**Hand-over after the visit to the tomato grower**

The grower can't find enough pickers for cherry tomatoes. He wants a mobile harvesting robot that drives along the headland and into the rows, cuts whole trusses with an arm and keeps hold of them. We expect to sell 40 a year.

- **Route:** concrete headland, then heating pipes of 48 to 51 mm at 550 to 555 mm centres. Level pipes have their tops 100 mm above the headland. Climbing ones start at 90 mm and rise 1 in 20 at most. The robot changes over by itself.
- **Room:** 1,050 mm wide, 1,600 mm long. The pipe supports allow 230 kg.
- **Speed:** 0.9 m/s on the headland, 0.4 m/s in the row.
- **Crop:** stalks of 3 to 6 mm, up to 600 mm either side of the path's middle and 700 to 1,300 mm above the pipes. Severing takes up to 17.5 N. A truss weighs up to 0.8 kg and must not drop.
- **Other tools:** 5 kg on an ISO 9409-1-50-4-M6 face.
- **Instruments:** he fixes his own sensors and sample trays with M6 screws on a 25 mm grid.
- **Power:** 48 V, 4 hours a charge at a mean of 600 W.
- **Air:** warm, damp, with dust and sap. The arm needs IP54.
- **Safety:** stops for a person in its path within 1 m. Emergency stops can be reached from either end and take a slap of 500 N.
- **Breakdown:** an attendant can push or tow a dead robot out of the row.
- **Cost:** €32,000 a robot to build.

We are a small sheet-metal and machining shop. No tool for a single piece may cost over €5,000. Our tumbler takes pieces up to 300 mm; longer edges are broken by hand.

**Design reasoning**

**What the greenhouse asks**

Three cases size the robot: turning on concrete at 230 kg, climbing wet pipes at 1 in 20, and holding 5 kg at full reach. Height matters too, because the lowest parts must pass over pipes 100 mm above the headland.

**From concrete onto pipes**

1. *Two sets of wheels.* Four 13 x 6.50-6 tyres run on the headland and four flanged steel wheels on the pipes. Tyre and rail wheel on one shaft would save two axles. But a 330 mm tyre and a rail wheel of about 160 mm differ 2.1 times in rim speed, so one end would drag during the changeover. The rail axles therefore stand 205 mm beyond the tyre axles and have their own drive. Their 124 mm treads lie 85 mm above the headland and climb onto the pipes, lifting the tyres.

2. *Skid steering.* Steered wheels need extra actuators and swing room. Skidding needs one gearmotor a side, which serves the cost aim. At 230 kg, shared evenly, and a friction of 0.8, the two tyres of a side slip at 0.8 x 1,128 N = 902 N, so turning never takes more than 149 N m at them. The gearmotor's 110 N m peak through 15:24 chain sprockets gives 176 N m. Each chain has an idler in slots to tension it.

3. *Tyre corners.* A tyre carries 564 N and, when skidding, 451 N sideways at 165 mm radius. At the hub's key seat the 25 mm C45 shaft sees about 94 N m, or 75 MPa. Two 6205 bearings in one bore carry it, the outer with about 3.5 kN from the tyre alone. Welded doublers and ribs lead the moment from the 3 mm side into the floor pan.

4. *One driven rail axle.* The climb takes 2,256 N / 20 = 113 N, or 7 N m at the wheels; the drive gives 21 N m. With half the weight on that axle, it needs a friction of 0.10.

**A frame that is also the cabinet**

5. *Folded and welded sheet.* A tube frame would need separate panels round the electrics. Here a 2 mm hat-shaped floor pan, 3 mm sides and ends and a 1.5 mm hood do both jobs. S355 goes where the tyres load the sides and ribs, S235 into pan and ends. Laser cutting and folding need no special tools. Each rail axle overhangs its front bolts by 135 mm, so the rear bolts, 80 mm further in, pull 1,128 x 135 / 80 = 1.9 kN. A folded stiffener takes this to the bay's walls.

6. *Battery low, on the centre line.* With the arm out sideways on the pipes, about 163 kg of carrier at 275 mm gives 440 N m against at most 109 N m from arm and load.

7. *Deck.* A 13 mm 6061 plate carries the M6 grid. The arm's 132 mm bolt circle doesn't fall on that grid, so a 10 mm steel plate lies between.

**Reaching a stalk from any side**

8. *Six axes.* Four axes reach the place but can't turn the cutter to a leaning stalk. The shoulder is 700 mm above the pipes. With the cutter level at the highest, farthest stalk, the wrist is about 690 mm away; the links of 430 and 375 mm reach 805 mm.

9. *Two joint sizes, three joints of each.* Six tailored joints would mean 40 sets of each a year. Two sizes mean 120, which serves the cost aim. What each axis needs and gets:
   - Base: little on level pipes; 120 N m rated.
   - Shoulder: the payload alone takes 5 x 9.81 x 0.869 = 43 N m. With the links it is about 109 N m, an estimate still to be tested. The motor gives 1.6 x 101 x 0.75 = 121 N m, rated as 120.
   - Elbow: about 40 N m; 120 N m rated.
   - Forearm roll, wrist pitch, tool roll: under 10 N m each with the load centred at the flange; 28 N m rated.

   Crossed roller bearings in the strain wave reducers carry the tilting loads. The upper arm, a 98 x 3 mm tube, sees about 8 MPa at the 157 N m peak.

10. *Brakes that slip.* A pin drops between the spokes of a spring-steel star. A rigid stop would put the rotor's whole energy into the pin and the arm's into the gear, so the star slips in a bronze clutch: 234 N x 0.2 x 2 x 15.5 mm = 1.45 N m, or 146 N m at a large joint. That holds the 109 N m only while friction stays above 0.15. Grease could lower it, so the springs must be set from a test.

11. *Housings in sand-cast A356.* A die breaks the €5,000 limit, and milling from solid cuts most of the block away. Only bores, seams, collars and side flanges are machined.

**Cutting without dropping**

12. *Snips with pads beneath.* Cutting alone would let the truss fall. Soft pads under the blades hold the stalk. A 6 mm stalk takes a grip of about 48 N. Jaws fixed straight to the racks would need 2 x 48 N x 7.2 mm = 0.69 N m for it, close to the motor's 0.7 N m before friction. Blades on 50 mm levers with pads at 18 mm need about 0.25 N m.

**Power, cables and stopping**

13. Bought parts include battery, gearmotors, reducers, motors, encoders, computers, scanners and camera. Arm power and CAN run through the hollow joints, on cores that twist over the centre tube's length. Tool and camera cables run outside in tied loops, so the tool can be changed without opening the arm.

14. A scanner at each end stops carrier and arm for a person within 1.2 m of that end. The motors brake; after 0.5 s the contactor opens and the brakes close. Stopping from 1.08 m/s within that half second takes about 0.27 m, plus the scanner's response. Down a wet row, stopping from 0.52 m/s as fast needs a friction of (239 + 113) / 1,128 = 0.31 at the driven axle; the slide with less must be worked out. A lever behind the door opens the three travel brakes for pushing.

**Making, at 40 a year**

- Frame, door, covers: cut, folded where needed, coated. Exposed edges of pieces over 300 mm are brushed by hand. The tow fin, end plates and stop post aren't drawn that way yet.
- Deck, cutter body, connector block: milled.
- Shafts, hubs, flanges, rail wheels: turned, then milled or drilled.
- Joint caps: investment cast.
- Arm tubes: sawn, bonded and cross-pinned.
- Lid bars: sawn, drilled, coated and glued to the frame.
- Bands, bushes, camera and lamp brackets: nylon powder, without tools.

**Assembly and service**

1. Weld and coat the frame; fit the electrics.
2. Fit gearmotors, tyre corners, idlers and chains.
3. Bolt on the rail axle units, then the chain covers.
4. Fit door, deck, arm plate, mast and stop station.
5. Lower in the battery; glue on the lid bars; fit lid and controller.
6. Build each joint, locking the absolute encoder's ring last. Join the arm from the base outward and close the caps.
7. Fit cutter and camera, tie the cables, calibrate.

Each chain cover comes off with two screws. A worn joint is changed whole, because its wave generator is glued on.

**Check against the brief**

- Changeover and pipes: gauge met, as treads 266 to 304 mm from the middle run on pipe crowns at 275 to 277.5 mm. Changing over isn't shown: the undriven far wheels must climb about 18 mm as their tyres lift, and the push for it has to be worked out. Those tyres are then 205 mm past the pipes' ends; the grower must say if concrete reaches that far. The chain covers, at 105 mm, clear a 100 mm pipe by 5 mm when level and about 4 mm while the robot tilts; to be tested.
- Climb of 1 in 20: torque met; grip on wet pipes to be tested.
- Width: met, 954 mm. Length: met, 1,510 mm. Both hold with the arm drawn in.
- Mass: 189 kg is the planning figure; the pieces add up to nearer 215 kg. Both are within 230 kg, but 215 kg leaves only 15 kg for load, sensors and trays, so the limit isn't shown to hold; to be weighed with them.
- Speed: met, 1.08 and 0.52 m/s.
- Picking zone: met by link lengths; clearance to the plants to be tested.
- Cutting and holding: to be tested. With friction we estimate 0.64 N m while cutting, and briefly 0.92 N m with the heaviest truss. That is over the motor's 0.7 N m rating but under its 1.1 N m peak. Pads that stayed 1 mm apart would squeeze a 3 mm stalk with only about 12 N, so 0.8 kg on it would need a friction of 7.8 / 24 = 0.33, which sap may not leave. The pads therefore meet when shut: a 3 mm stalk gets at least 12 x 1.5 = 18 N and needs 7.8 / 36 = 0.22. That is for a truss hanging still: the grip must be tested with the arm swinging, and so must the motor's higher load on a 6 mm stalk. The motor has no brake, so its hold without current must be worked out.
- 5 kg payload: to be tested. On estimated link masses the shoulder has 11 N m to spare with the load's centre at the flange; every 100 mm further out takes 4.9 N m of it. Reducer ratings must be confirmed with the supplier. Tool face: met, with four M6 on a 50 mm circle, a 63 mm spigot and a 6 mm pin hole.
- Four hours: met by capacity until the battery has faded to 80%, then with no reserve; to be tested. 600 W x 4 h = 2,400 Wh is all that 50 Ah holds when new, and an ageing pack would fall short. The battery therefore starts with 2,400 / 0.8 = 3,000 Wh, or 62.5 Ah. On the same base that takes about 6 kg and 30 mm of height more than 50 Ah. A lid straight on the frame would leave room for only 13 mm of that, so 25 mm bars lift the lid and the arm controller on it.
- M6 grid: met, but only strips of 162 and 137 mm stay free beside the arm plate, and the light sensor takes part of the wider one. A picking crate won't fit; the grower must give his trays' sizes.
- IP54: to be tested. In the large housings only 1.5 mm of wall parts the cable way from the reducer's grease. The carrier's door has open louvres that let damp and dust in; filters or sealed units must be chosen.
- Person within 1 m: to be tested. Each scanner hangs on a plate before its axle housing, ahead of wheels and guard. Inside the housing it would sit about 320 mm further in, and the cheeks and the rail chain's guard would leave blind corners close in. Its field is set to reach 1.2 m from the robot's end. It looks out 170 mm above the headland: the robot's end is about 100 mm over the pipes when its wheels meet them, so climbing ones reach 90 + 1,300 / 20 = 155 mm within its field, and would stop a robot that looked out lower.
- Emergency stops: one at the far end, one on the right wall, about 435 mm in from the other end and within arm's reach. The far post sees 500 N x 247 mm / 1,860 mm³ = 66 MPa. The end plate behind it and the wall button's slap are to be tested.
- Pushing and towing: not met. Each end has a tow eye. The far one is welded on beside the stop post; a pull of 500 N bends the 90 mm of end plate behind it with about 78 MPa. But the only brake lever sits behind the door, out of reach from the far end, and it latches open. Each end needs a lever outside, beside the eye, where one who pushes or pulls can hold it. It must close the brakes when let go, as 113 N pulls the robot down a climbing row. How two levers pull the same three brakes, and how their wires pass the cabinet's walls without letting damp in, has to be worked out. Access in the row and push force are to be tested.
- Cost: not costed; parts must be priced against €32,000 before release, and casting patterns and wax tools against €5,000 each. Skid steering, two joint sizes, folded sheet and sand castings serve it.
- Open limits: the joints have no hard stops, so a control fault can overwind and tear their cables; stops or a safe limit on travel must be added. The outer cables keep base and wrist axes to half a turn each way.

The model that follows doesn't have the outside brake levers yet. They must be made before its release.

design.py (build123d, millimetres) builds the pieces and their assembly, and ends with product, the parts list, where each made piece names the folder of its shop programs. Part 1 of 6:

FILE: design.py
"""Greenhouse tomato harvesting robot: a tyre and pipe-rail carrier with a six-axis arm and a truss cutter."""
import math
from contextlib import contextmanager
from types import SimpleNamespace

from build123d import *


YEARLY = 40

# Metric threads
PITCH = {2.5: 0.45, 3: 0.5, 4: 0.7, 5: 0.8, 6: 1, 8: 1.25, 10: 1.5, 12: 1.75}
CORE = {2.5: 2.05, 3: 2.5, 4: 3.3, 5: 4.2, 6: 5, 8: 6.8, 10: 8.5, 12: 10.2}
CLEAR = {2.5: 2.9, 3: 3.4, 4: 4.5, 5: 5.5, 6: 6.6, 8: 9, 10: 11}
COUNTERBORE = {3: 6.5, 4: 8, 5: 10, 6: 11}
CAP_HEAD = {2.5: 4.5, 3: 5.5, 4: 7, 5: 8.5, 6: 10, 8: 13}
CLINCH = {4: (5.4, 7.9, 2), 5: (6.4, 8.7, 2), 6: (8.7, 11, 4)}  # hole, body, height
HEXAGON = {6: (10, 4), 8: (13, 5.3), 10: (16, 6.4)}  # flats, head
LOCK_NUT = {3: (5.5, 2.4, 4), 4: (7, 3.2, 5), 5: (8, 4.7, 6.2), 8: (13, 6.8, 9.2), 10: (16, 8.4, 11.4)}  # flats, hexagon, height
LEAD_IN, SLIP, GLUE_GAP, BOND_GAP = 0.5, 0.04, 0.06, 0.15
EDGE_BREAK, HOLE_BREAK, SHEET_BREAK = 0.5, 0.3, 0.3  # milled on rims, countersunk in holes, brushed on the cut edges of panels, mast and lid bars
TIGHT_BORE, FREE_BORE, TIGHT_SHAFT = 0.01, 0.02, 0.01  # bearing seats K7, G7 and k5


def ring(radius, count, start=0):
    return [(radius * math.cos(a), radius * math.sin(a)) for a in (math.radians(start + 360 * k / count) for k in range(count))]


def grid(xs, ys):
    return [(x, y) for x in xs for y in ys]


def both(value, about=0):
    return (about - value, about + value)


# Chassis; its far half mirrors the near one
HALF_WIDTH, END_Y, SKIRT_Z, FLOOR_Z, WAIST_Z, ROOF_Z = 300, 532, 100, 222, 360, 616
SIDE_T, END_T, PAN_T, SHEET_T, BEND_R = 3, 3, 2, 1.5, 4
INNER = HALF_WIDTH - SIDE_T
LEAN = 11.3
ROOF_FRONT, ROOF_BACK = -END_Y + (ROOF_Z - WAIST_Z) * math.tan(math.radians(LEAN)), -70
EAR = [(345, WAIST_Z, 10), (290, 560, 110), (75, ROOF_Z, 500)]
SKIRT_ARCH = [(-335, SKIRT_Z, 30), (0, 207, 100), (335, SKIRT_Z, 30)]  # the pipes pass here while the carrier tilts onto the rail
EAR_WINDOW = [(-25, 430, 20), (170, 430, 20), (170, 535, 60), (-25, 585, 20)]
HATCH, HATCH_LAP = (-290, -115, 425, 575), 14
HATCH_SCREWS = grid((HATCH[0] - 7, HATCH[1] + 7), (HATCH[2] - 7, HATCH[3] + 7))
ENTRY_AT, ENTRY_SCREWS = (-362, 440), grid(both(38), both(30))
SIDE_STOP_AT, ISOLATOR_AT, ISOLATOR_L, ISOLATOR_STUDS = (-320, 575), (-345, 420), 35, grid(both(11), (0,))
ARCH_TOP_HALF, ARCH_FOOT_HALF, ARCH_R, END_FLANGE = 240, 282, 48, 28
WELL_X = 240  # wall between equipment bay and chain well
FLOOR_TOP, FLOOR_DRAINS = FLOOR_Z + PAN_T, grid(both(205), (-510, 0, 510))
STRIP_L, STRIP_H, STRIP_T, STRIP_Z = 564, 71, 4, 302.5
STRIP_BOLTS = grid(both(258), both(22, -4))
FIN_HALF, FIN_REACH, EYE_Y, EYE_D = 215, 60, 33, 20
EARTH_AT, DRAINS = (11, 251), [(-7, 235), (287, 308)]
LID_T, LID_HALF, LID_SCREWS, LID_END, LID_UPSTAND = 3, 286, grid(both(272), (-35, 230, 480)), END_Y - 10, 25  # it lifts past the screws of mast and stop post
LID_BAR = (20, 25)  # width and height of the bars that lift the lid over the battery
LID_GASKET_T, LID_SEAL, LID_Z, LID_START = 1.5, (15, 6), WAIST_Z + LID_BAR[1] + 1.25, ROOF_BACK + 4  # the lid squeezes its gasket by a sixth and the foam strip by a third
BEAM_W, BEAM_H = 25, 10
STIFFENER, STIFFENER_T, STIFFENER_Y = (28, 30), 3, -403  # foot and upstand
COVER_T, COVER_X, COVER_SCREWS, SUMP_Z = 1.2, WELL_X - 0.5, grid((WELL_X - 14,), (45, 460)), 105
COVER_LINE = [(1, 212), (SKIRT_ARCH[-1][0], SUMP_Z), (475, SUMP_Z), (END_Y - END_T - 1, FLOOR_Z - 5)]  # its underside, in (y, z)
COVER_NUTS = [(sx * x, sy * y) for x, y in COVER_SCREWS for sx, sy in grid(both(1), both(1))]

# Door, in its own plane: x across, y up the slope
DOOR_W, DOOR_H, DOOR_GAP, DOOR_UP = 548, 213, 1, 133
REBATE, REBATE_T = (8, 16), 4
DOOR_SCREWS, DOOR_HOLES = grid((-229, 0, 229), (98,)), grid((-229, 0, 229), (-98,))
HINGE_AT, HINGE_W, HINGE_T, HINGE_DX, HINGE_DY = grid(both(201), (-DOOR_H / 2 - DOOR_GAP / 2,)), 40, 4, 12.5, 13.5
KNUCKLE_D, KNUCKLE_Z, DOOR_OPEN = 9, 5, 143
LOUVRE_L, LOUVRE_W, LOUVRE_H, LOUVRE_PITCH = 68, 13, 7, 20.5
LOUVRES = [(-118, 32 - LOUVRE_PITCH * k) for k in range(5)]
PLUGS, PANEL_HOLE = [(-72, 48), (0, 48)], 22
PORT_AT, PORT_CUT, PORT_DX = (78, 48), (28, 22), 20
GAUGE_AT, GAUGE_CUT = (198, 43), (58, 29)
ROCKER_AT, ROCKER_CUT = (78, -34), (21, 30)
POWER_AT = (198, -34)
FACE = Pos(0, -END_Y, WAIST_Z) * Rot(90 - LEAN, 0, 0) * Pos(0, DOOR_UP)
HINGE_UPPER = [(x + dx, y + HINGE_DY) for x, y in HINGE_AT for dx in both(HINGE_DX)]
HINGE_LOWER = [(x + dx, y - HINGE_DY) for x, y in HINGE_AT for dx in both(HINGE_DX)]
PORT_SCREWS = grid(both(PORT_DX, PORT_AT[0]), (PORT_AT[1],))

# Deck and arm plate: M6 on a 25 mm grid
DECK_L, DECK_W, DECK_T, DECK_Y, GRID = 600, 300, 13, -280, 25
DECK_Z, DECK_THREAD = ROOF_Z + DECK_T, 11.5
DECK_GRID = grid([GRID * (k - 11.5) for k in range(24)], [GRID * (k - 5.5) for k in range(12)])
DECK_SCREWS = grid((-11.5 * GRID, 0.5 * GRID, 11.5 * GRID), both(5.5 * GRID))
ARM_AT, PLATE_L, PLATE_W, PLATE_T = (0.5 * GRID, DECK_Y - 2.5 * GRID), 300, 315, 10
PLATE_HOLES = [(GRID * i, GRID * k) for i in range(-5, 6) for k in range(-5, 6) if 5 in (abs(i), abs(k))]
PLATE_SCREWS = grid(both(5 * GRID), [GRID * k for k in (-3, -1, 1, 3, 5)]) + [(-3 * GRID, 5 * GRID)]
SENSOR_AT, CLIP_AT = (-8 * GRID, DECK_Y + 2.5 * GRID), (-8.5 * GRID, DECK_Y - 3.5 * GRID)
MAST_W, MAST_Y, MAST_FROM, MAST_L, MAST_BOLTS, LIGHT_L = 20, 200, 372, 900, (25, 175), 700
MAST_SLOT, MAST_BORE = [(10, 3.1), (8.2, 3.1), (8.2, 5.5), (6.6, 5.5), (4, 2.9)], 4.2  # half of a slot 6 of the 20 x 20 profile, from the lip inward

# Tyres 13 x 6.50-6 and their shafts; lengths run outward from the middle of the carrier
TYRE_R, TYRE_W, TYRE_X, WHEEL_Y, TREAD_DEPTH, TREAD_PITCHES, RIM_R, RIM_T = 165, 160, 397, 430, 5, 33, 76, 3
DOUBLER_T, DOUBLER_W, DOUBLER_WAIST, DOUBLER_TOP = 4, (175, 120), 230, 320  # it spans from a rib to the end plate: 90 MPa in a skid turn
RIB_T, RIB_Y, RIB_WINDOWS = 4, 346, ((128, 156), (228, 274))  # a bulkhead in the well beside each tyre
SHAFT_D, SPACER_L, COLLAR_L, SPROCKET_L, WASHER_T, WHEEL_BEARING = 25, 20, 6, 25, 4, (25, 52, 15)
CARRIER_X = HALF_WIDTH + DOUBLER_T
CARRIER_L, CARRIER_LIP, CARRIER_D, CARRIER_FLANGE, CARRIER_FLATS, CARRIER_BOLTS = 2 * WHEEL_BEARING[2] + SPACER_L, 3, 66, (126, 12), 100, ring(48, 4, 45)
HUB_X = CARRIER_X + CARRIER_L + COLLAR_L
HUB_L, HUB_D, HUB_FLANGE, HUB_FLATS, WHEEL_BOLTS = TYRE_X - HUB_X, 42, (110, 10), 84, ring(45, 4, 45)
WHEEL_KEY, HUB_KEY, RAIL_KEY = (8, 7, 25, 4), (8, 7, 32, 4), (6, 6, 20, 3.5)  # DIN 6885: width, height, length, depth in the shaft

# Tyre drives: one gearmotor a side and 08B chain
CHAIN = SimpleNamespace(pitch=12.7, tooth=7, wide=17, small=15, large=24, hub=31)  # ISO 606; the rows are 24 apart, and each connecting link's clip faces outward
MOTOR = SimpleNamespace(z=287, flange=90, plate=12, body=80, long=212, shaft=20, nose=46, bolts=grid(both(36), both(36)), screw=6, screw_l=20, window=68)
MOTOR_DOUBLER = (140, 5, (FLOOR_Z + 7, WAIST_Z - 8))  # width, thickness, bottom and top: the wall bears 170 MPa with the whole peak in the outer chain
CLAMP_T, SPROCKET_X = 6, CARRIER_X - SPACER_L - CHAIN.hub
SHAFT_KEYS = {WHEEL_KEY: SPROCKET_X + CHAIN.hub / 2 + 0.5, HUB_KEY: HUB_X + HUB_L / 2 - 0.5}
CHAIN_ROWS = {"near": SPROCKET_X + CHAIN.hub - CHAIN.tooth / 2, "far": SPROCKET_X + CHAIN.tooth / 2}
# Each chain has an idler under its upper strand. Its slots take up 21 mm, which is more than a link
IDLER = SimpleNamespace(teeth=14, y=200, z=250, slot=(245, 312), bearing=(16, 40, 18.3))
SLOT_COVER_W, SLOT_COVER_T, SLOT_COVER_ARMS = 24, 1, (41.5, 75.5)  # the long arm points up; in the slot's upper half it points down
IDLER_L = INNER - WELL_X - 2 * SLOT_COVER_T

# Rail axles for 48 to 51 mm pipes at 555 mm centres
RAIL_Y, RAIL_Z, AXLE_D, AXLE_HALF = -635, 147, 20, 286
TREAD_D, TREAD_X, TREAD_W, RAIL_FLANGE_D, RAIL_FLANGE_T, RAIL_BORE = 124, 266, 38, 146, 8, 48
SLEEVE_D, SLEEVE_X, SLEEVE_FLANGE, RAIL_RECESS, RAIL_BOLTS, SET_SCREW_X = 36, 214, (92, 9), 8, ring(37, 6), 240
NOSE_HALF, NOSE_T, CHEEK_T = 171, 3, 4
NOSE_LINE = [(-372, 150), (-372, FLOOR_Z), (-624, FLOOR_Z), (-692, 170), (-692, 140)]
RAIL_SENSOR, RAIL_SENSOR_AT, RAIL_SENSOR_SCREWS = (26, 24, 16.5), (-672, 123), grid(both(7), (4,))
CHEEK_BOTTOM, NOSE_BOLTS, RAIL_BEARING_BOLTS = 118, grid(both(135), (-500, -420)), grid(both(45), (0,))
NOSE_WINDOW = (both(115), (-520, -392))
RAIL_POCKETS, RAIL_POCKET, RAIL_GROOVE = ring(36, 6, 30), (16, 32), (92, 116, 32)  # under the hub's flange, and in the outer face
LOCK_RING, LOCK_SCREWS = (33, 32, 28), (0, 120)  # a flange bearing's inner ring: diameter, length, place of its set screws
RAIL_CHAIN = SimpleNamespace(pitch=9.525, tooth=5, wide=13.5, small=12, large=18, hub=SPROCKET_L)  # 06B
RAIL_MOTOR = SimpleNamespace(y=-540.5, z=178, flange=68, plate=8, body=58, long=190, shaft=14, nose=34, bolts=grid(both(27), both(27)), screw=5, screw_l=20, window=46, slide=(-2, 3))
RAIL_MOTOR_X, RAIL_BRACKET_T, RAIL_SPROCKET_X = 104, 5, 112
GUARD_X, GUARD_W, GUARD_T, GUARD_BOTTOM, GUARD_BACK, GUARD_SCREW, GUARD_TAIL_SCREW = 125, 45, 1.5, 108, -497, (114, 152), (-540, 130)
AXLE_KEYS = (*both(SET_SCREW_X + 6), RAIL_SPROCKET_X + SPROCKET_L / 2)

# Electrics: place, length, width and height of each unit
BATTERY, BATTERY_Y, STRAP_X, STRAP_W, STRAP_FOOT = (440, 300, 152), 225, 196, 30, 26
STRAP_SCREWS, STRAP_PLAY = grid(both(STRAP_X), both(BATTERY[1] / 2 + 17, BATTERY_Y)), 0.3
FLOOR_WINDOWS = [(both(180), both(125, BATTERY_Y)), (both(200), (-335, -95))]  # shut by the battery and the panel
PANEL_L, PANEL_W, PANEL_T, PANEL_Y = 460, 290, 6, -215
PANEL_SCREWS = grid(both(208), both(130))
DRIVER, CONTACTOR, FUSE, CONVERTER, SAFETY_RELAY, BUSBAR, DIODE = (120, 76, 38), (56, 50, 66), (70, 30, 36), (110, 70, 36), (90, 45, 95), (90, 44, 36), (50, 30, 25)
MAIN_FUSE, PRECHARGE, CHOPPER, RELEASE = (70, 46, 36), (60, 36, 32), (110, 44, 40), (90, 36, 40)
RELEASE_PIVOT, RELEASE_BAR, RELEASE_L, RELEASE_TURN = (-8, 22), 8, 85, 60
PANEL_UNITS = {"Wheel driver": (DRIVER, [(-165, 65), (165, 65), (-82, 65)]), "Contactor": (CONTACTOR, [(10, 90)]), "Main fuse": (MAIN_FUSE, [(80, 85)]),
               "Converter": (CONVERTER, [(-160, -76)]), "Safety relay": (SAFETY_RELAY, [(-50, -72)]), "Power busbar": (BUSBAR, [(50, -50)]),
               "Branch fuses": (FUSE, [(95, -65)]), "Charge diode": (DIODE, [(135, -65)]), "Precharge relay": (PRECHARGE, [(0, -50)]),
               "Brake chopper": (CHOPPER, [(-98, -76)]), "Brake release": (RELEASE, [(180, -70)])}
COMPUTER, ROUTER, UNIT_EAR, UNIT_BASE = (130, 210, 62), (90, 110, 28), 6, 3
WALL_UNITS = {"Computer": (COMPUTER, (-90, 490)), "Router": (ROUTER, (150, 500))}
CONTROLLER, CONTROLLER_Y = (340, 230, 300), 65
BATTERY_POLES, POLE_L, POLE_FUSE = grid(both(14), (85,)), 12, (24, 22)
CONTROLLER_PLUGS, NETWORK_PLUG = [(45, 261), *grid(range(-75, 76, 30), (150,))], (-40, 101)
CONTROLLER_SCREWS = grid(both(CONTROLLER[0] / 2 + 11), both(80, CONTROLLER_Y))
LIDAR, LIDAR_Z, LIDAR_SCREWS = (60, 44, 86), 147, grid(both(25), (217,))  # width, base and height; one hangs before each axle housing and looks out over climbing pipes
SCANNER_HOLE, SCANNER_LEADS = (85, 248), [(4, -3, 0), (4, 3, 0)]  # where a scanner's leads pass the end plate
STOP_POST_X, STOP_POST_W, STOP_POST_WALL, STOP_POST_Z, STOP_LEAD_Z = 70, 30, 2, (260, 660), STRIP_Z  # the far end's stop post; at the near end the tow strip shuts its lead's hole
STATION, STATION_Z, STATION_SCREWS, RECEIVER, RECEIVER_Z = (68, 53), 600, grid((0,), both(42)), (70, 50, 40), 480
POST_SPACER_D, POST_SPACER_L = 8, STOP_POST_W - STOP_POST_WALL  # the screws clamp the post's front wall through spacers, and don't crush the tube
FLOOR_GROMMETS, HOOD_GROMMET, SIDE_GROMMET, GROMMET_HOLE, SMALL_GROMMET_HOLE = [(-95, -452), (95, -452)], (-245, 430), (-92, 385), 26, 20
HOOD_LEADS, POST_LEADS, SIDE_LEADS = [(8, -4.5, 0), (4, 4, 4.2), (5, 4, -3.5)], [(5, -3, 0), (4, 3.5, 0)], [(4, 0, 0)]  # each lead's diameter and its place in its grommet

SHOULDER_H, SHOULDER_OFFSET, UPPER_ARM, FOREARM, WRIST_OFFSET = 146, 146, 430, 375, 108
BASE_TURN, UPPER_ARM_RISE, FOREARM_RISE, FOREARM_ROLL, WRIST_BEND, TOOL_ROLL = -63.2, 21.6, -47.7, 67, 68.5, -7
SEAM_SLOPE, ROOF_SLOPE, BLEND_R, BAND_T, BOARD_T, CABLE_PLATE_T = 13, 22, 14, 1.5, 1.6, 3
SEAM_GAP, GASKET_T, BAND_GRIP = 1, 1.5, 0.6  # the cap stands on its bosses and squeezes the foam by a third

# The two joint sizes. z runs along the joint's axis from its side flange, toward the cap
# Large: a high-torque hat-type gear of size 25 (110 across, 37 long, 12 x M4 on 102), which bears 140 N m on average and 204 at its peak.
LARGE = SimpleNamespace(
    r=58, side=66, taper=-4, seam=46.3, top=70, crown=(4.5, 52.5, 34), cap_wall=2.5, end=-61, paint=-61, spread=1.25, flange_play=0.12, way=44, slot=(52, 22),
    side_screws=ring(53, 12, 15), side_dowels=ring(35, 2), cap_screws=[], cap_floor=62.5, plate_screws=[], pillars=grid((-29,), both(28)) + grid((22,), both(38)), dimples=[(38, -24, 12), (32, 22, 2), (34, 25, 2)],
    ring_d=110, ring=(-56, -36), ring_screw=(4, 30), ring_screws=ring(51, 12, 15), pilot_d=84, reducer_l=37, web=(-23.5, -16), ratio=101, torque=(120, 157), amps=12,
    out_d=80, out_bore=47, out_l=16, out_screw=(5, 16), out_screws=ring(33, 8, 22.5), cam_d=61, seal_d=22,
    flange_d=104, flange_t=12, radial=(4, 12), bearing=(25, 37, 7), shaft_bore=18, rotor=(28, 45, 25), stator=(76, 34),
    plate_t=6, plate_d=100, post_r=44, post_angle=35, bolt_angles=(48, 160, -72), posts=(15, 11), tail_d=22, circlip=(21, 1.2),
    star_r=30, star=(28, 34, 1), spoke=(4.2, 1.2, 4), clutch=(2.5, 1.5), spring=(22.4, 34.6, 0.5), springs=2, spring_h=(1.2, 0.7), spring_force=117, motor_ring_d=50,
    tube=(17, 12), guide=(15, 24, 5), encoder_d=38, cable=5, lead=2.8, mouth=2.2, tie_x=27, bundle_at=(-1.8, -1.2), grip_holes={5: -2, 3: 2.9})
# Small: a flat cup-type gear of size 20 (70 across, 29.7 long, 12 x M3 on 64), rated 28 and 57 N m; its motor gives 0.48 N m x 100 x 0.7 = 33 N m.
SMALL = SimpleNamespace(
    r=40, side=50, taper=2.5, tail=37, tail_r=6, seam=30.2, top=46, shoulder=(40, 1.2), crown=(35, 34.5), cap_wall=2, end=-48, paint=-40, spread=1, flange_play=0.06, way=28, slot=(41, 14),
    side_screws=ring(21, 6), side_dowels=ring(21, 2, 90), cap_screws=grid((42,), both(29)), cap_seat=38, cap_floor=42.4, plate_screws=[(-22, 0)], pillars=[], dimples=[(-22, 0, 11), (-6, 0, 5), (38, 20, 2), (34, 20, 2)],
    ring_d=70, ring=(-42, -28), ring_screw=(3, 20), ring_screws=ring(32, 12, 15), pilot_d=56, reducer_l=29.7, web=(-18, -12), ratio=-100, torque=(28, 57), amps=5,
    out_d=54, out_bore=35, out_l=11, out_screw=(3, 12), out_screws=ring(22, 8, 22.5), cam_d=49, seal_d=14,
    flange_d=68, flange_t=10, radial=(3, 10), bearing=(17, 26, 5), shaft_bore=12, rotor=(19, 31, 13), stator=(52, 20),
    plate_t=4, plate_d=70, post_r=30.5, post_angle=45, bolt_angles=(28, 140, -140), posts=(10, 10), tail_d=15, circlip=(14.3, 1),
    star_r=18, star=(21, 26, 0.8), spoke=(2.5, 1.5, 3), clutch=(2.5, 1), spring=(17.3, 27.7, 0.4), springs=1, spring_h=(1, 0.55), spring_force=80, motor_ring_d=30,
    tube=(11, 8), guide=(10, 19, 5), encoder_d=26, cable=3, lead=1.8, mouth=1.5, tie_x=18, bundle_at=(-1.2, 0), grip_holes={3: 0})
WINDING_GAP, BEARING_LIP, PRELOAD_H, SEAL_T, PILOT_L, STUD_L = 1, 1.5, 1.3, 7, 3, 6
# star: bore, outside and thickness of its ring; spoke: root, tip and fillet; clutch: hub and washer; spring: bore, outside and thickness; spring_h: free and fitted.
# The star's ring slips between a bronze hub and washer (friction 0.2), under disc springs whose force stays within 7 % over 0.15 mm either way of their fitted height.
# Large: 234 N at a radius of 15.5, 1.45 N m, 146 N m at the joint. Small: 80 N at 11.75, 0.38 N m, 38 N m at the joint.
# The clutch takes the rotor's energy. The star's own, 0.06 J in the large one at full speed, bends a spoke by 0.4 mm: 1240 MPa, and 280 N on the pin.
SPOKES, MOTOR_RING_T, WAVE_T, WAVE_PRESS = 4, 2, 0.4, 0.2
BRAKE_PIN_D, BRAKE_PIN_Z, BRAKE_GAP, BRAKE_STROKE = 4, 3.5, 0.5, 2.5  # from here on, y runs outward from the star's rim and z up from the bearing plate
PIN_GUIDE, PIN_GUIDE_SCREWS = (both(10.5), (0.7, 6.7), (0, 2 * BRAKE_PIN_Z)), grid(both(7), (3.7,))
SOLENOID, SOLENOID_SCREWS, HEAD_REACH, HEAD_SCREWS = (both(6), (7, 16), both(5, BRAKE_PIN_Z)), grid(both(9), (11.5,)), 5, grid(both(6), (-7,))
OUTPUT_RING, READER_T, TUBE_FLAT = (4.5, 1.5), 2, 0.4  # the absolute encoder's hub and disc
READER_GAP, RING_FLOAT = 0.5, 1.3  # the ring's boss gives the gap: it is pushed against the guide bearing, which lies flush with the reader, and locked there
PILLAR_L, PILLAR_ROOM, BUSH_WALL, BUSH_LIP, BUSH_L, GRIP_L, GRIP_SQUEEZE = 30, 7.5, 0.8, 1, 8, 8, 0.6
TONGUE, SMALL_TIE, WRIST_FUSE = (4, 6.5, 2), (2.5, 1), (8, 13, 37)  # neck, head and its length; width and thickness; diameter and both ends
for J in (LARGE, SMALL):
    J.stator_z = J.web[1] + WINDING_GAP
    J.stack_z = both(J.rotor[2] / 2, J.stator_z + J.stator[1] / 2)
    J.bearing_z = (J.web[0] + BEARING_LIP, J.stack_z[1] + 1)
    J.plate_z = J.stator_z + J.stator[1] + WINDING_GAP
    J.plate_top = J.plate_z + J.plate_t
    J.board_z = J.plate_top + J.posts[0]
    J.cable_plate_z = J.board_z + BOARD_T + J.posts[1]
    J.post_spots, J.plate_bolts = ([ring(J.post_r, 1, angle)[0] for angle in angles] for angles in ((J.post_angle, 180, -J.post_angle), J.bolt_angles))
    J.flange_z, J.seal_z = J.end - J.flange_t, J.end + PILOT_L + 0.2
    J.nose_d, J.cam_z = J.bearing[0] - 1, (J.end + J.out_l + 0.2, J.web[0] - 2)
    J.clutch_z = J.plate_top + 0.3
    J.star_z = J.clutch_z + J.clutch[0]
    J.spring_z = J.star_z + J.star[2] + J.clutch[1]
    J.motor_ring_z = J.spring_z + J.spring_h[1] + (J.springs - 1) * J.spring[2]
    J.groove_z = (J.motor_ring_z + MOTOR_RING_T - 0.1, J.motor_ring_z + MOTOR_RING_T + J.circlip[1])  # DIN 471
    J.shaft_z = (J.seal_z + 0.5, J.groove_z[1] + 1.3)
    J.collar_d = 2 * (J.r - BAND_T) - (J.paint > J.end)
    J.collar_l = J.flange_t - (1 if J.paint > J.end else 0.5)
    J.brake_at, J.head_at = Pos(0, J.star_r, J.plate_top), Pos(0, -J.motor_ring_d / 2 - HEAD_REACH, J.plate_top)
    J.cable_plate_top, J.output_ring_z = J.cable_plate_z + CABLE_PLATE_T, J.cable_plate_z - READER_T - READER_GAP - sum(OUTPUT_RING)
    J.tube_z, J.tip_z = (J.flange_z + 2, J.cable_plate_top - BUSH_LIP), J.output_ring_z - RING_FLOAT
    J.tube_flat = (J.tip_z + 0.5, J.output_ring_z + OUTPUT_RING[0] + 0.8)
    J.way_x = J.stator[0] / 2 + 3
FLAT_DEPTH, DIMPLE, FELT_T = 0.7, 0.4, 0.7
MOTOR_SOCKET, BRAKE_SOCKET, HEAD_SOCKET, ENCODER_SOCKET, BUTTON_SOCKET = (22, 9.5), (-14, 24), (-13, -26.5), (-11.5, 16), (-25.5, 7)  # on the small servo board

FOOT_H, FOOT_D, FOOT_T, FOOT_BORE, FOOT_RIB_R, FOOT_RIB_H = SHOULDER_H + LARGE.end, 149, 7, 96, 70, 52
FOOT_BOLT_R, FOOT_FLAT, FOOT_DOWEL = 66, 52, (0, 66)
FOOT_SEAT_Z = 42  # the foot is turned and its ribs are left between milled scallops
FOOT_BOLTS = [spot for spot in ring(FOOT_BOLT_R, 8) if abs(spot[0]) > 1]
BLOCK_REACH, GLAND_Z, BUTTON_Z, BLOCK_D, BLOCK_W, BLOCK_TOP, BLOCK_FLANGE = 55, 24, 58, 44, 30, 75, 4
BUTTON_D, BLOCK_COVER_T, BLOCK_COVER_SCREWS = 19, 2, [(x, y + GLAND_Z) for x, y in ring(18, 4, 45)]
BLOCK_SCREWS = grid(both(20), (50, 71))
UPPER_TUBE, UPPER_COLLAR = (98, 3), (5, 19, 26)  # diameter, wall; flange, ribs, spigot
FORE_TUBE, FORE_COLLAR, FORE_SCREWS = (62, 3), (4, 12, 22), ring(35, 12, 15)
ACCESS_D = 7.4  # in service a long key reaches the wrist's screws through the forearm
TUBE_PIN, TUBE_PIN_Z = (3, 6), 10  # a cross pin clocks each bonded end of a link
FLUTED_L, FLUTED_SPIGOT, FLUTES = 50, 18, 8
ADAPTER_RING, ADAPTER_Z = 25, SMALL.side - SHOULDER_OFFSET
UPPER_TUBE_L = UPPER_ARM - 2 * (LARGE.side + UPPER_COLLAR[1])
FORE_TUBE_L = FOREARM + SMALL.flange_z - FORE_COLLAR[1] - SMALL.side - FLUTED_L
TOOL_FACE, TOOL_SPIGOT, TOOL_RECESS, TOOL_BOLTS, TOOL_DOWEL = -63.5, 63, (31.5, 6.2), ring(25, 4, 45), (25, 0)  # ISO 9409-1-50-4-M6

# Cutter: z runs from the tool flange to the tips, x toward the camera, y along the jaws' travel
ADAPTER_D, ADAPTER_T, ADAPTER_FLAT, BASE_T, BASE_SCREWS = 82, 9, 39, 6, grid(both(33), both(14))
BODY_X, BODY_Y, BODY_R, BODY_Z, BODY_SCREWS = 21, 26, 3, (ADAPTER_T + BASE_T, 120), grid(both(13), both(19))
CUT_MOTOR, CUT_MOTOR_SCREWS = (25, 68, 4), grid((0,), both(8.5))  # diameter, length, shaft
MODULE, PINION_TEETH, RACK_T, RACK_BACK, RACK_L = 0.8, 18, 8, 15.5, 38
PINION_R, PINION_W, BACKLASH, RACK_Z = MODULE * PINION_TEETH / 2, 7, 0.08, BODY_Z[1] - RACK_T
TONGUE_W, TONGUE_H, RACK_PLAY = 3, 2, 0.1  # each rack runs in a groove
JAW_SHUT, JAW_OPEN, JAW_NOW, POST_W, POST_X, PIN_Z = 10, 26, 14, 8, 11, 138
GUIDE_T, GUIDE_HALF, GUIDE_SCREWS = 3, 34, grid(both(18.3), both(18))
LEVER_L, BLADE_L, BLADE_T, BLADE_W, BEVEL, PIN_D = 50, 26, 2, 8.3, 35, 4  # the blade is wide enough for its holder's screws
EDGE = (6, BLADE_L, -0.5)  # from, to, and how far it passes the middle
PIN_L, WAVE_GAP = 4, 0.6  # shoulder of the three pivot screws, and the room of the wave washer under each head
WAVE_WASHER = (4.3, 9, 0.3)  # bore, outside and thickness: a light spring, under which the blades turn easily
PAD, PAD_AT, PAD_DEPTH = (14, 6, 5), (18, 0), 5  # both pads lie equally far under the shear plane, and meet when shut
HOLDER_FRONT, HOLDER_LIP, HOLDER_SCREWS = 3.3, 1, grid(both(4), (5.7,))
RACK_GAPS = [-JAW_NOW + math.pi * MODULE * (k + 0.5) for k in range(-8, 4)]
SHUT_ANGLE, PIVOT_Z = math.degrees(math.asin(JAW_SHUT / LEVER_L)), PIN_Z + math.sqrt(LEVER_L ** 2 - JAW_NOW ** 2)
BLADE_ROOT = (-LEVER_L * math.cos(math.radians(SHUT_ANGLE)), -JAW_SHUT)
BAR_SCREWS, CAMERA, CAMERA_Z, CAMERA_Y, BAR_T = grid((16,), (31, 47)), (42, 42, 23), 76, 4, 6
LAMP, LAMP_SCREWS, SIDE_BAR_L, SIDE_SCREWS, TOOL_GLAND = (40, 40, 4), grid(both(12), (0,)), 70, grid(both(9), (4,)), (-6, 30)
BRACKET_X, DRIVER_AT, DRIVER_SCREWS = BODY_X + BAR_T, (-3, 50), grid(both(11), (0,))
CHEEK_SCREWS, BRACKET_CHEEK, EAR_T = grid((16,), (30, 49)), 3.5, 4
TOP_EAR_SCREWS, SIDE_EAR_SCREWS = [(14.5, 93), (21, 93), (21, 86)], [(55, 58), (63, 56), (64, 48)]
LEAD_SEAL_AT, LEAD_SEAL_D = (-3, 25), 9
TOOL_CABLE_D, LOOP_TIES = 7, (3, 4, 8, 9, 31)  # the spots at which the cutter's and the camera's cable are tied to each other: on the deck, before it, and under the wrist
TIE_W, TIE_T, TIE_BITE, TIE_BEND = 4.8, 1.2, 0.2, 30  # the ties round the arm's tubes, how far they press into the sheaths, and the radius at which the cables rise over a collar
UPPER_TIE_Z, UPPER_TIE_TURN, UPPER_TIE_HEAD, FORE_TIE_Z, FORE_TIE_TURN = 30, 5, 135, 140, 30  # from the flange; where round the tube the cables lie; the head's angle from them
CAMERA_SCREWS = grid(both(10, BRACKET_X + CAMERA[0] / 2), (CAMERA_Z + CAMERA[2] / 2,))
TOP_LAMP = Pos(BRACKET_X + LAMP[0] / 2, CAMERA_Y + LAMP[1] / 2 + 1, CAMERA_Z + CAMERA[2] + 5)
SIDE_LAMP = Pos(0, ADAPTER_FLAT + BAR_T + LAMP[1] / 2, SIDE_BAR_L)

CENTRED_UP, CENTRED_DOWN = (Align.CENTER, Align.CENTER, Align.MIN), (Align.CENTER, Align.CENTER, Align.MAX)
CUT, FLIP = Mode.SUBTRACT, Rot(180, 0, 0)


# Features
def above(z):
    """A face that looks up at z; holes are sunk against the way that a face looks."""
    return Pos(0, 0, z)


def around(degrees):
    return Rot(0, 0, degrees)


def below(z):
    return Pos(0, 0, z) * Rot(0, 180, 0)


def beneath(z, spots):
    """Places on the face that looks down at z, for spots given as seen from above."""
    return [Pos(x, y, z) * Rot(0, 180, 0) for x, y in spots]


def on(face, spots):
    return [face * Pos(*spot) for spot in spots]


def east(x):
    """The face that looks along +X; its spots are (y, z)."""
    return Plane.YZ.offset(x).location


def south(y):
    """The face that looks along -Y; its spots are (x, z)."""
    return Plane.XZ.offset(-y).location


def behind(y, spots):
    """Places on the face that looks along +Y, for spots (x, z)."""
    return [place * FLIP for place in on(south(y), spots)]


def drill(places, d, depth):
    with Locations(*places):
        Cylinder(d / 2, depth, align=CENTRED_DOWN, mode=CUT)


def drill_blind(places, d, depth):
    """A hole with the point of its twist drill."""
    drill(places, d, depth)
    with Locations(*[place * above(-depth) for place in places]):
        Cone(0.1, d / 2, (d / 2 - 0.1) / math.tan(math.radians(118 / 2)), align=CENTRED_DOWN, mode=CUT)


def tap(places, d, depth):
    """A blind thread, with the tap drill's hole three pitches deeper."""
    drill(places, d, depth)
    drill(places, CORE[d], depth + 3 * PITCH[d])


def counterbore(places, d, head, through):
    drill(places, COUNTERBORE[d], head)
    drill(places, CLEAR[d], through)


def countersink(places, d, through):
    """For ISO 10642 heads, which lie 0.3 under the face."""
    wide = 2.24 * d + 0.6
    drill(places, CLEAR[d], through)
    with Locations(*places):
        Cone(CLEAR[d] / 2, wide / 2, (wide - CLEAR[d]) / 2, align=CENTRED_DOWN, mode=CUT)


def break_holes(places, d):
    with Locations(*places):
        Cone(d / 2 - HOLE_BREAK, d / 2 + HOLE_BREAK, 2 * HOLE_BREAK, align=CENTRED_DOWN, mode=CUT)


def disc(d, z0, z1, spots=((0, 0),), face=Location(), mode=Mode.ADD):
    with Locations(*[face * Pos(x, y, z0) for x, y in spots]):
        Cylinder(d / 2, z1 - z0, align=CENTRED_UP, mode=mode)


def block(xs, ys, zs, r=0, face=Location(), mode=Mode.ADD):
    """A box between the given bounds, its upright edges rounded by r."""
    with BuildSketch(Plane(face * Pos(sum(xs) / 2, sum(ys) / 2, zs[0]))) as plan:
        RectangleRounded(xs[1] - xs[0], ys[1] - ys[0], r) if r else Rectangle(xs[1] - xs[0], ys[1] - ys[0])
    extrude(plan.sketch, zs[1] - zs[0], mode=mode)


def outline(points, plane=Plane.XY):
    """A closed sketch through (x, y) or (x, y, corner radius)."""
    with BuildSketch(plane) as sketch:
        corners = [point[:2] for point in points]
        turn = sum(a[0] * b[1] - a[1] * b[0] for a, b in zip(corners, corners[1:] + corners[:1]))
        Polygon(*(corners if turn > 0 else corners[::-1]), align=None)
        for point in points:
            if len(point) > 2:
                fillet(sketch.vertices().sort_by_distance((*point[:2], 0))[0], point[2])
    return sketch.sketch


def turn(points, mode=Mode.ADD):
    """Revolves a half section of (radius, z) or (radius, z, chamfer) about Z."""
    corners = []
    for before, point, after in zip(points[-1:] + points[:-1], points, points[1:] + points[:1]):
        here = Vector(*point[:2])
        ends = [here + (Vector(*other[:2]) - here).normalized() * point[2] for other in (before, after)] if len(point) > 2 else [here]
        corners += [(end.X, end.Y) for end in ends]
    revolve(outline(corners, Plane.XZ), Axis.Z, mode=mode)


def sleeve(bore, d, z0, z1):
    turn([(bore / 2, z0), (d / 2, z0), (d / 2, z1), (bore / 2, z1)])


def folded(line, thickness, radius, plane):
    """The section of a bent sheet: line is one of its faces, and the metal lies to the left of it."""
    ways = [(Vector(*b) - Vector(*a)).normalized() for a, b in zip(line, line[1:])]
    near, far = [], []
    for point, a, b in zip(line, ways[:1] + ways, ways + ways[-1:]):
        shift, bend = (a + b) * (thickness / (1 + a.dot(b))), a.cross(b).Z
        radii = [] if abs(bend) < 1e-9 else [radius + thickness, radius][::1 if bend > 0 else -1]
        near.append((*point, *radii[:1]))
        far.append((point[0] - shift.Y, point[1] + shift.X, *radii[1:]))
    return outline(near + far[::-1], plane)


def break_edges(sheet, over, size, where=lambda edge: True):
    """Breaks a sheet's cut edges that are longer than over, on both faces; size 0 leaves them as cut. Holes for screws and clinch nuts come later and stay square."""
    if size:
        beside = {edge: [] for edge in sheet.edges()}
        for face in sheet.faces():
            for edge in face.edges():
                beside[edge].append(face.normal_at(edge @ 0.5))
        chamfer([edge for edge, (a, b) in beside.items() if abs(a.dot(b)) < 0.01 and edge.length > over + 0.01 and where(edge)], size)


def hexagon(flats, z0, z1, face=Location(), mode=Mode.ADD):
    extrude(outline(ring(flats / math.sqrt(3), 6), Plane(face * above(z0))), z1 - z0, mode=mode)


def keyed_bore(d, key, z0, z1):
    """A bore with a keyway to DIN 6885 toward +X."""
    disc(d, z0, z1, mode=CUT)
    block((0, d / 2 - key[3] + key[1] + 0.3), both(key[0] / 2), (z0, z1), mode=CUT)


def key_seats(d, key, heights):
    for z in heights:
        block(both(key[0] / 2), both(key[2] / 2, z), (0, key[3] + 1), key[0] / 2 - 0.001, east(d / 2 - key[3]), CUT)


def flatted_bore(d, z0, z1, play=0.0):
    """A bore for a shaft with one flat toward +X."""
    with BuildSketch(Plane(above(z0))) as hole:
        Circle(d / 2 + play)
        with Locations((d - FLAT_DEPTH + play, 0)):
            Rectangle(d, d, mode=CUT)
    extrude(hole.sketch, z1 - z0, mode=CUT)


def motor_slots(motor, face, thickness):
    """The gearmotor slides in these to tension its chain."""
    for (x, y), d in [((0, 0), motor.window)] + [(spot, CLEAR[motor.screw]) for spot in motor.bolts]:
        block((motor.slide[0] - d / 2, motor.slide[1] + d / 2), both(d / 2), (0, thickness), d / 2 - 0.001, face * Pos(x, y), CUT)


def idler_slots(face, thickness):
    r = CLEAR[8] / 2
    for y in both(IDLER.y):
        block(both(r, y), (IDLER.slot[0] - r, IDLER.slot[1] + r), (0, thickness), r - 0.001, face, CUT)


def unit_screws(size, at=(0, 0)):
    return grid((at[0],), both(size[0] / 2 + UNIT_EAR, at[1]))


# Chassis and cabinet
def side_plate(left, edge):
    """Lies in (y, z) of the carrier."""
    with BuildPart() as plate:
        extrude(outline([(-END_Y, SKIRT_Z, 10), *SKIRT_ARCH, (END_Y, SKIRT_Z, 10), (END_Y, WAIST_Z, 6), *EAR, (ROOF_FRONT, ROOF_Z, BEND_R + SHEET_T), (-END_Y, WAIST_Z)]), SIDE_T)
        extrude(outline(EAR_WINDOW), SIDE_T, mode=CUT)
        block(HATCH[:2], HATCH[2:], (0, SIDE_T), 8, mode=CUT)
        idler_slots(above(0), SIDE_T)
        break_edges(plate, SIDE_T, edge)
        face = above(SIDE_T)
        drill(on(face, HATCH_SCREWS), 3, SIDE_T)
        for y in both(WHEEL_Y):
            drill([face * Pos(y, TYRE_R)], 40, SIDE_T)
            drill(on(face * Pos(y, TYRE_R), CARRIER_BOLTS), 16, SIDE_T)  # the screws' heads lie in these, clear of the chain
        if left:
            drill([face * Pos(*ENTRY_AT)], 40, SIDE_T)
            drill(on(face * Pos(*ENTRY_AT), ENTRY_SCREWS), 3, SIDE_T)
        else:
            drill(on(face, [SIDE_STOP_AT, ISOLATOR_AT]), PANEL_HOLE, SIDE_T)
            drill([face * Pos(MAST_Y, MAST_FROM + z) for z in MAST_BOLTS], CLEAR[5], SIDE_T)
            drill(on(face, [SIDE_GROMMET]), SMALL_GROMMET_HOLE, SIDE_T)
    return plate.part


def make_left_side(edge=SHEET_BREAK):
    return side_plate(True, edge)


def make_right_side(edge=SHEET_BREAK):
    return side_plate(False, edge)


def make_side_hatch():
    with BuildPart() as hatch:
        block((HATCH[0] - HATCH_LAP, HATCH[1] + HATCH_LAP), (HATCH[2] - HATCH_LAP, HATCH[3] + HATCH_LAP), (0, SHEET_T), 6)
        drill(on(above(SHEET_T), HATCH_SCREWS), CLEAR[3], SHEET_T)
    return hatch.part


def make_end_plate():
    with BuildPart() as plate:
        extrude(folded([(-END_Y + END_FLANGE, WAIST_Z), (-END_Y, WAIST_Z), (-END_Y, SKIRT_Z + 10)], END_T, BEND_R, Plane.YZ), INNER, both=True)
        arch = [(ARCH_FOOT_HALF, SKIRT_Z + 10), (ARCH_TOP_HALF, FLOOR_Z, ARCH_R), (-ARCH_TOP_HALF, FLOOR_Z, ARCH_R), (-ARCH_FOOT_HALF, SKIRT_Z + 10)]
        extrude(outline(arch, Plane(south(-END_Y))), -END_T, mode=CUT)
        drill(on(south(-END_Y) * Pos(0, STRIP_Z), STRIP_BOLTS) + on(south(-END_Y), [EARTH_AT]), CLEAR[8], END_T)
        drill(on(south(-END_Y), DRAINS), CLEAR[4], END_T)
        drill([south(-END_Y) * Pos(-STOP_POST_X, STOP_LEAD_Z), south(-END_Y) * Pos(*SCANNER_HOLE)], SMALL_GROMMET_HOLE, END_T)
    return plate.part


def make_floor_pan(edge=SHEET_BREAK):
    """A hat section: the equipment bay, and the roofs of both chain wells."""
    reach, inside = END_Y - END_T, WELL_X - PAN_T
    with BuildPart() as pan:
        line = [(-INNER, WAIST_Z - PAN_T), (-WELL_X, WAIST_Z - PAN_T), (-WELL_X, FLOOR_Z), (WELL_X, FLOOR_Z), (WELL_X, WAIST_Z - PAN_T), (INNER, WAIST_Z - PAN_T)]
        extrude(folded(line, PAN_T, BEND_R, Plane.XZ), reach, both=True)
        for ys in ((-reach, -END_Y + END_FLANGE + 1), (END_Y - END_FLANGE - 1, reach)):
            block(both(INNER), ys, (WAIST_Z - 14, WAIST_Z), mode=CUT)
        for xs, ys in FLOOR_WINDOWS:
            block(xs, ys, (FLOOR_Z, FLOOR_TOP), 15, mode=CUT)
        break_edges(pan, PAN_T, edge)
        for x in (-WELL_X, inside):
            drill([east(x + PAN_T) * Pos(0, MOTOR.z)], MOTOR.window, PAN_T)
            drill(on(east(x + PAN_T) * Pos(0, MOTOR.z), MOTOR.bolts), CLEAR[MOTOR.screw], PAN_T)
            idler_slots(east(x), PAN_T)
        floor = above(FLOOR_TOP)
        drill(on(floor, NOSE_BOLTS) + on(floor * Rot(0, 0, 180), NOSE_BOLTS), CLEAR[8], PAN_T)
        drill(on(floor, STRAP_SCREWS), CLINCH[6][0], PAN_T)
        drill(on(floor, COVER_NUTS), CLINCH[5][0], PAN_T)
        drill(on(floor * Pos(0, PANEL_Y), PANEL_SCREWS), CLEAR[5], PAN_T)
        drill(on(floor, FLOOR_GROMMETS), GROMMET_HOLE, PAN_T)
        drill(on(floor, FLOOR_DRAINS), CLEAR[8], PAN_T)
        drill(on(above(WAIST_Z), LID_SCREWS), CLINCH[5][0], PAN_T)
    return pan.part

def make_floor_stiffener():
    """Takes the pull of an axle housing's rear bolts to the walls of the bay."""
    foot, upstand = STIFFENER
    with BuildPart() as angle:
        line = [(STIFFENER_Y - foot, FLOOR_TOP), (STIFFENER_Y, FLOOR_TOP), (STIFFENER_Y, FLOOR_TOP + upstand)]
        extrude(folded(line, STIFFENER_T, BEND_R, Plane.YZ), WELL_X - PAN_T - BEND_R, both=True)
        drill(on(above(FLOOR_TOP + STIFFENER_T), NOSE_BOLTS[1::2]), CLEAR[8], STIFFENER_T)
    return angle.part


def well_rib(row):
    """Ties the skirt to the floor pan; both strands of the chain at row pass through it. Lies in (x, z) of the carrier."""
    bottom, top, corner = SUMP_Z + 3, WAIST_Z - PAN_T, BEND_R + 1
    with BuildPart() as rib:
        extrude(outline([(WELL_X + 18, bottom), (INNER, bottom), (INNER, top), (WELL_X + corner, top), (WELL_X, top - corner), (WELL_X, FLOOR_Z + corner), (WELL_X + 1.5, FLOOR_TOP)]), RIB_T)
        inner, outer = row - CHAIN.wide / 2 - 2.5, row + CHAIN.wide / 2 + 6
        for zs in RIB_WINDOWS:
            block((inner, outer if outer < INNER - RIB_T else HALF_WIDTH + 5), zs, (0, RIB_T), 5, mode=CUT)
    return rib.part


def make_near_well_rib():
    return well_rib(CHAIN_ROWS["near"])


def make_far_well_rib():
    return well_rib(CHAIN_ROWS["far"])


def make_motor_doubler():
    """Spreads a gearmotor's moment to the floor and the well's roof, and takes its screws. Lies in (y, z) of the carrier."""
    wide, thick, zs = MOTOR_DOUBLER
    with BuildPart() as doubler:
        block(both(wide / 2), zs, (0, thick), 12)
        drill([Pos(0, MOTOR.z, thick)], MOTOR.window, thick)
        drill(on(Pos(0, MOTOR.z, thick), MOTOR.bolts), MOTOR.screw, thick)
    return doubler.part


def well_cover(mirrored, edge):
    """Shuts one chain in from below, and comes down with two screws. Its web is flat, so its corner stands in the end plate's arch"""
    bend, web, relief, line = 2 * COVER_T, COVER_X - COVER_T, 1, [Vector(0, *corner) for corner in COVER_LINE]
    ways = [(end - start).normalized() for start, end in zip(line, line[1:])]
    corners = [corner + Vector(1, 0, 0).cross(a + b) * bend / (1 + a.dot(b)) for corner, a, b in zip(line, ways[:1] + ways, ways + ways[-1:])]  # where the web's bends begin
    first, last, top = corners[0].Y, corners[-1].Y, FLOOR_Z - bend
    with BuildPart() as cover:
        extrude(outline([(corner.Y, corner.Z) for corner in corners] + [(last, top), (first, top)], Plane(east(web))), COVER_T)
        for start, end, way, (ahead, after) in zip(corners, corners[1:], ways, ((0, relief), (relief, relief), (relief, 0))):
            section = Plane(start + way * ahead, x_dir=(1, 0, 0), z_dir=-way)
            extrude(folded([(web, 0.5), (web, -bend), (INNER - 1, -bend)], COVER_T, COVER_T, section), ahead + after - (end - start).length)
        extrude(folded([(COVER_X, top - 0.5), (COVER_X, FLOOR_Z), (COVER_SCREWS[0][0] - 8, FLOOR_Z)], COVER_T, COVER_T, Plane(south(last))), last - first)
        break_edges(cover, (INNER - web) / 2, edge, lambda cut: cut.center().Y > first + relief)  # its inner end butts against the other cover
        drill(on(above(FLOOR_Z), COVER_SCREWS), CLEAR[5], COVER_T)
        if mirrored:
            mirror(about=Plane.XZ, mode=Mode.REPLACE)
    return cover.part


def make_well_cover(edge=SHEET_BREAK):
    return well_cover(False, edge)


def make_mirrored_well_cover(edge=SHEET_BREAK):
    return well_cover(True, edge)


def make_hood(edge=SHEET_BREAK):
    """The cabinet's leaning face, roof and back."""
    with BuildPart() as hood:
        line = [(ROOF_BACK, WAIST_Z), (ROOF_BACK, ROOF_Z), (ROOF_FRONT, ROOF_Z), (-END_Y, WAIST_Z), (-END_Y + END_FLANGE, WAIST_Z)]
        extrude(folded(line, SHEET_T, BEND_R, Plane.YZ), INNER, both=True)
        block(both(DOOR_W / 2 + DOOR_GAP), both(DOOR_H / 2 + DOOR_GAP), (-SHEET_T, 0), 1, FACE, CUT)
        break_edges(hood, SHEET_T, edge)
        drill(on(FACE, HINGE_LOWER), CLEAR[5], SHEET_T)
        drill(on(Pos(0, DECK_Y, ROOF_Z), DECK_SCREWS), CLEAR[6], SHEET_T)
        for size, at in WALL_UNITS.values():
            drill(on(south(ROOF_BACK - SHEET_T), unit_screws(size, at)), CLINCH[4][0], SHEET_T)
        drill(behind(ROOF_BACK, [HOOD_GROMMET]), GROMMET_HOLE, SHEET_T)
    return hood.part


def make_door_frame():
    """The rebate behind the door."""
    half_w, half_h = DOOR_W / 2, DOOR_H / 2
    with BuildPart() as frame:
        block(both(half_w + 10), (-half_h - 20, half_h + 8), (0, REBATE_T), 4)
        block(both(half_w - REBATE[0]), both(half_h - REBATE[1]), (0, REBATE_T), 6, mode=CUT)
        for x, y in HINGE_AT:
            block(both(HINGE_W / 2 + 1, x), (y + 5, y + 40), (0, REBATE_T), 3, mode=CUT)
        drill(on(above(REBATE_T), DOOR_SCREWS + DOOR_HOLES), 4, REBATE_T)
        drill(on(above(REBATE_T), HINGE_LOWER), 5, REBATE_T)
    return frame.part


def louvre(z):
    """The room under a hood that rises from z, open toward -Y."""
    half, deep = LOUVRE_L / 2, LOUVRE_W / 2
    return [outline([(-half, z), (half, z), (half - LOUVRE_H, z + LOUVRE_H), (LOUVRE_H - half, z + LOUVRE_H)], Plane(south(-deep))),
            outline([(-half, z), (half, z), (half - 0.01, z + 0.01), (0.01 - half, z + 0.01)], Plane(south(deep)))]


def make_door():
    with BuildPart() as door:
        block(both(DOOR_W / 2), both(DOOR_H / 2), (0, SHEET_T))
        break_edges(door, SHEET_T, SHEET_BREAK)
        for x, y in LOUVRES:
            loft([Pos(x, y) * end for end in louvre(SHEET_T)], ruled=True)
            block(both(LOUVRE_L / 2, x), both(LOUVRE_W / 2, y), (0, SHEET_T))
            loft([Pos(x, y) * end for end in louvre(0)], ruled=True, mode=CUT)
        mouths = [edge for x, y in LOUVRES for edge in door.edges().filter_by_position(Axis.Y, *both(0.001, y - LOUVRE_W / 2))]
        chamfer([lip for lip in mouths if lip.length > LOUVRE_H + SHEET_T and lip.center().Z > SHEET_T / 2], SHEET_BREAK)  # the lips that a finger meets
        face = above(SHEET_T)
        drill(on(face, PLUGS + [POWER_AT]), PANEL_HOLE, SHEET_T)
        drill(on(face, DOOR_SCREWS + DOOR_HOLES), CLEAR[4], SHEET_T)
        drill(on(face, HINGE_UPPER), CLINCH[5][0], SHEET_T)
        drill(on(face, PORT_SCREWS), CLEAR[3], SHEET_T)
        for (x, y), (w, h) in ((PORT_AT, PORT_CUT), (GAUGE_AT, GAUGE_CUT), (ROCKER_AT, ROCKER_CUT)):
            block(both(w / 2, x), both(h / 2, y), (0, SHEET_T), mode=CUT)
    return door.part


def make_battery_lid(edge=SHEET_BREAK):
    """Its upstand presses a foam strip against the cabinet's back. No lead passes it: with the controller unplugged it lifts straight off."""
    with BuildPart() as lid:
        extrude(folded([(LID_START, LID_UPSTAND), (LID_START, 0), (LID_END, 0)], LID_T, BEND_R, Plane.YZ), LID_HALF, both=True)
        break_edges(lid, LID_T, edge)
        drill(on(above(LID_T), LID_SCREWS), CLEAR[5], LID_T)
        drill(on(above(LID_T), CONTROLLER_SCREWS), CLINCH[5][0], LID_T)
    return lid.part


def make_lid_bar():
    """Two of these and an end bar lift the lid over the battery; x = 0 at the lid's screws."""
    wide, high = LID_BAR
    with BuildPart() as bar:
        block(both(wide / 2), (ROOF_BACK, LID_END), (0, high))
        chamfer(bar.edges(), SHEET_BREAK)
        drill(on(above(high), [(0, y) for x, y in LID_SCREWS if x > 0]), CLEAR[5], high)
    return bar.part


def make_lid_end_bar():
    wide, high = LID_BAR
    with BuildPart() as bar:
        block(both(LID_SCREWS[-1][0] - wide / 2), (LID_END - wide, LID_END), (0, high))
        chamfer(bar.edges(), SHEET_BREAK)
    return bar.part


def make_lid_gasket():
    """Drawn at its free thickness."""
    with BuildPart() as gasket:
        block(both(LID_HALF), (ROOF_BACK, LID_END), (0, LID_GASKET_T))
        block(both(LID_SCREWS[-1][0] - LID_BAR[0] / 2), (ROOF_BACK - 10, LID_END - LID_BAR[0]), (0, LID_GASKET_T), 8, mode=CUT)
        drill(on(above(LID_GASKET_T), LID_SCREWS), CLEAR[5], LID_GASKET_T)
    return gasket.part


def make_lid_seal():
    """Drawn at its free thickness."""
    with BuildPart() as seal:
        block(both(INNER), (-LID_SEAL[0], 0), (0, LID_SEAL[1]))
    return seal.part


def make_deck_beam():
    with BuildPart() as beam:
        block(both(INNER), both(BEAM_W / 2), (0, BEAM_H))
        drill(on(above(BEAM_H), [(x, 0) for x, y in DECK_SCREWS if y > 0]), 6, BEAM_H)
    return beam.part
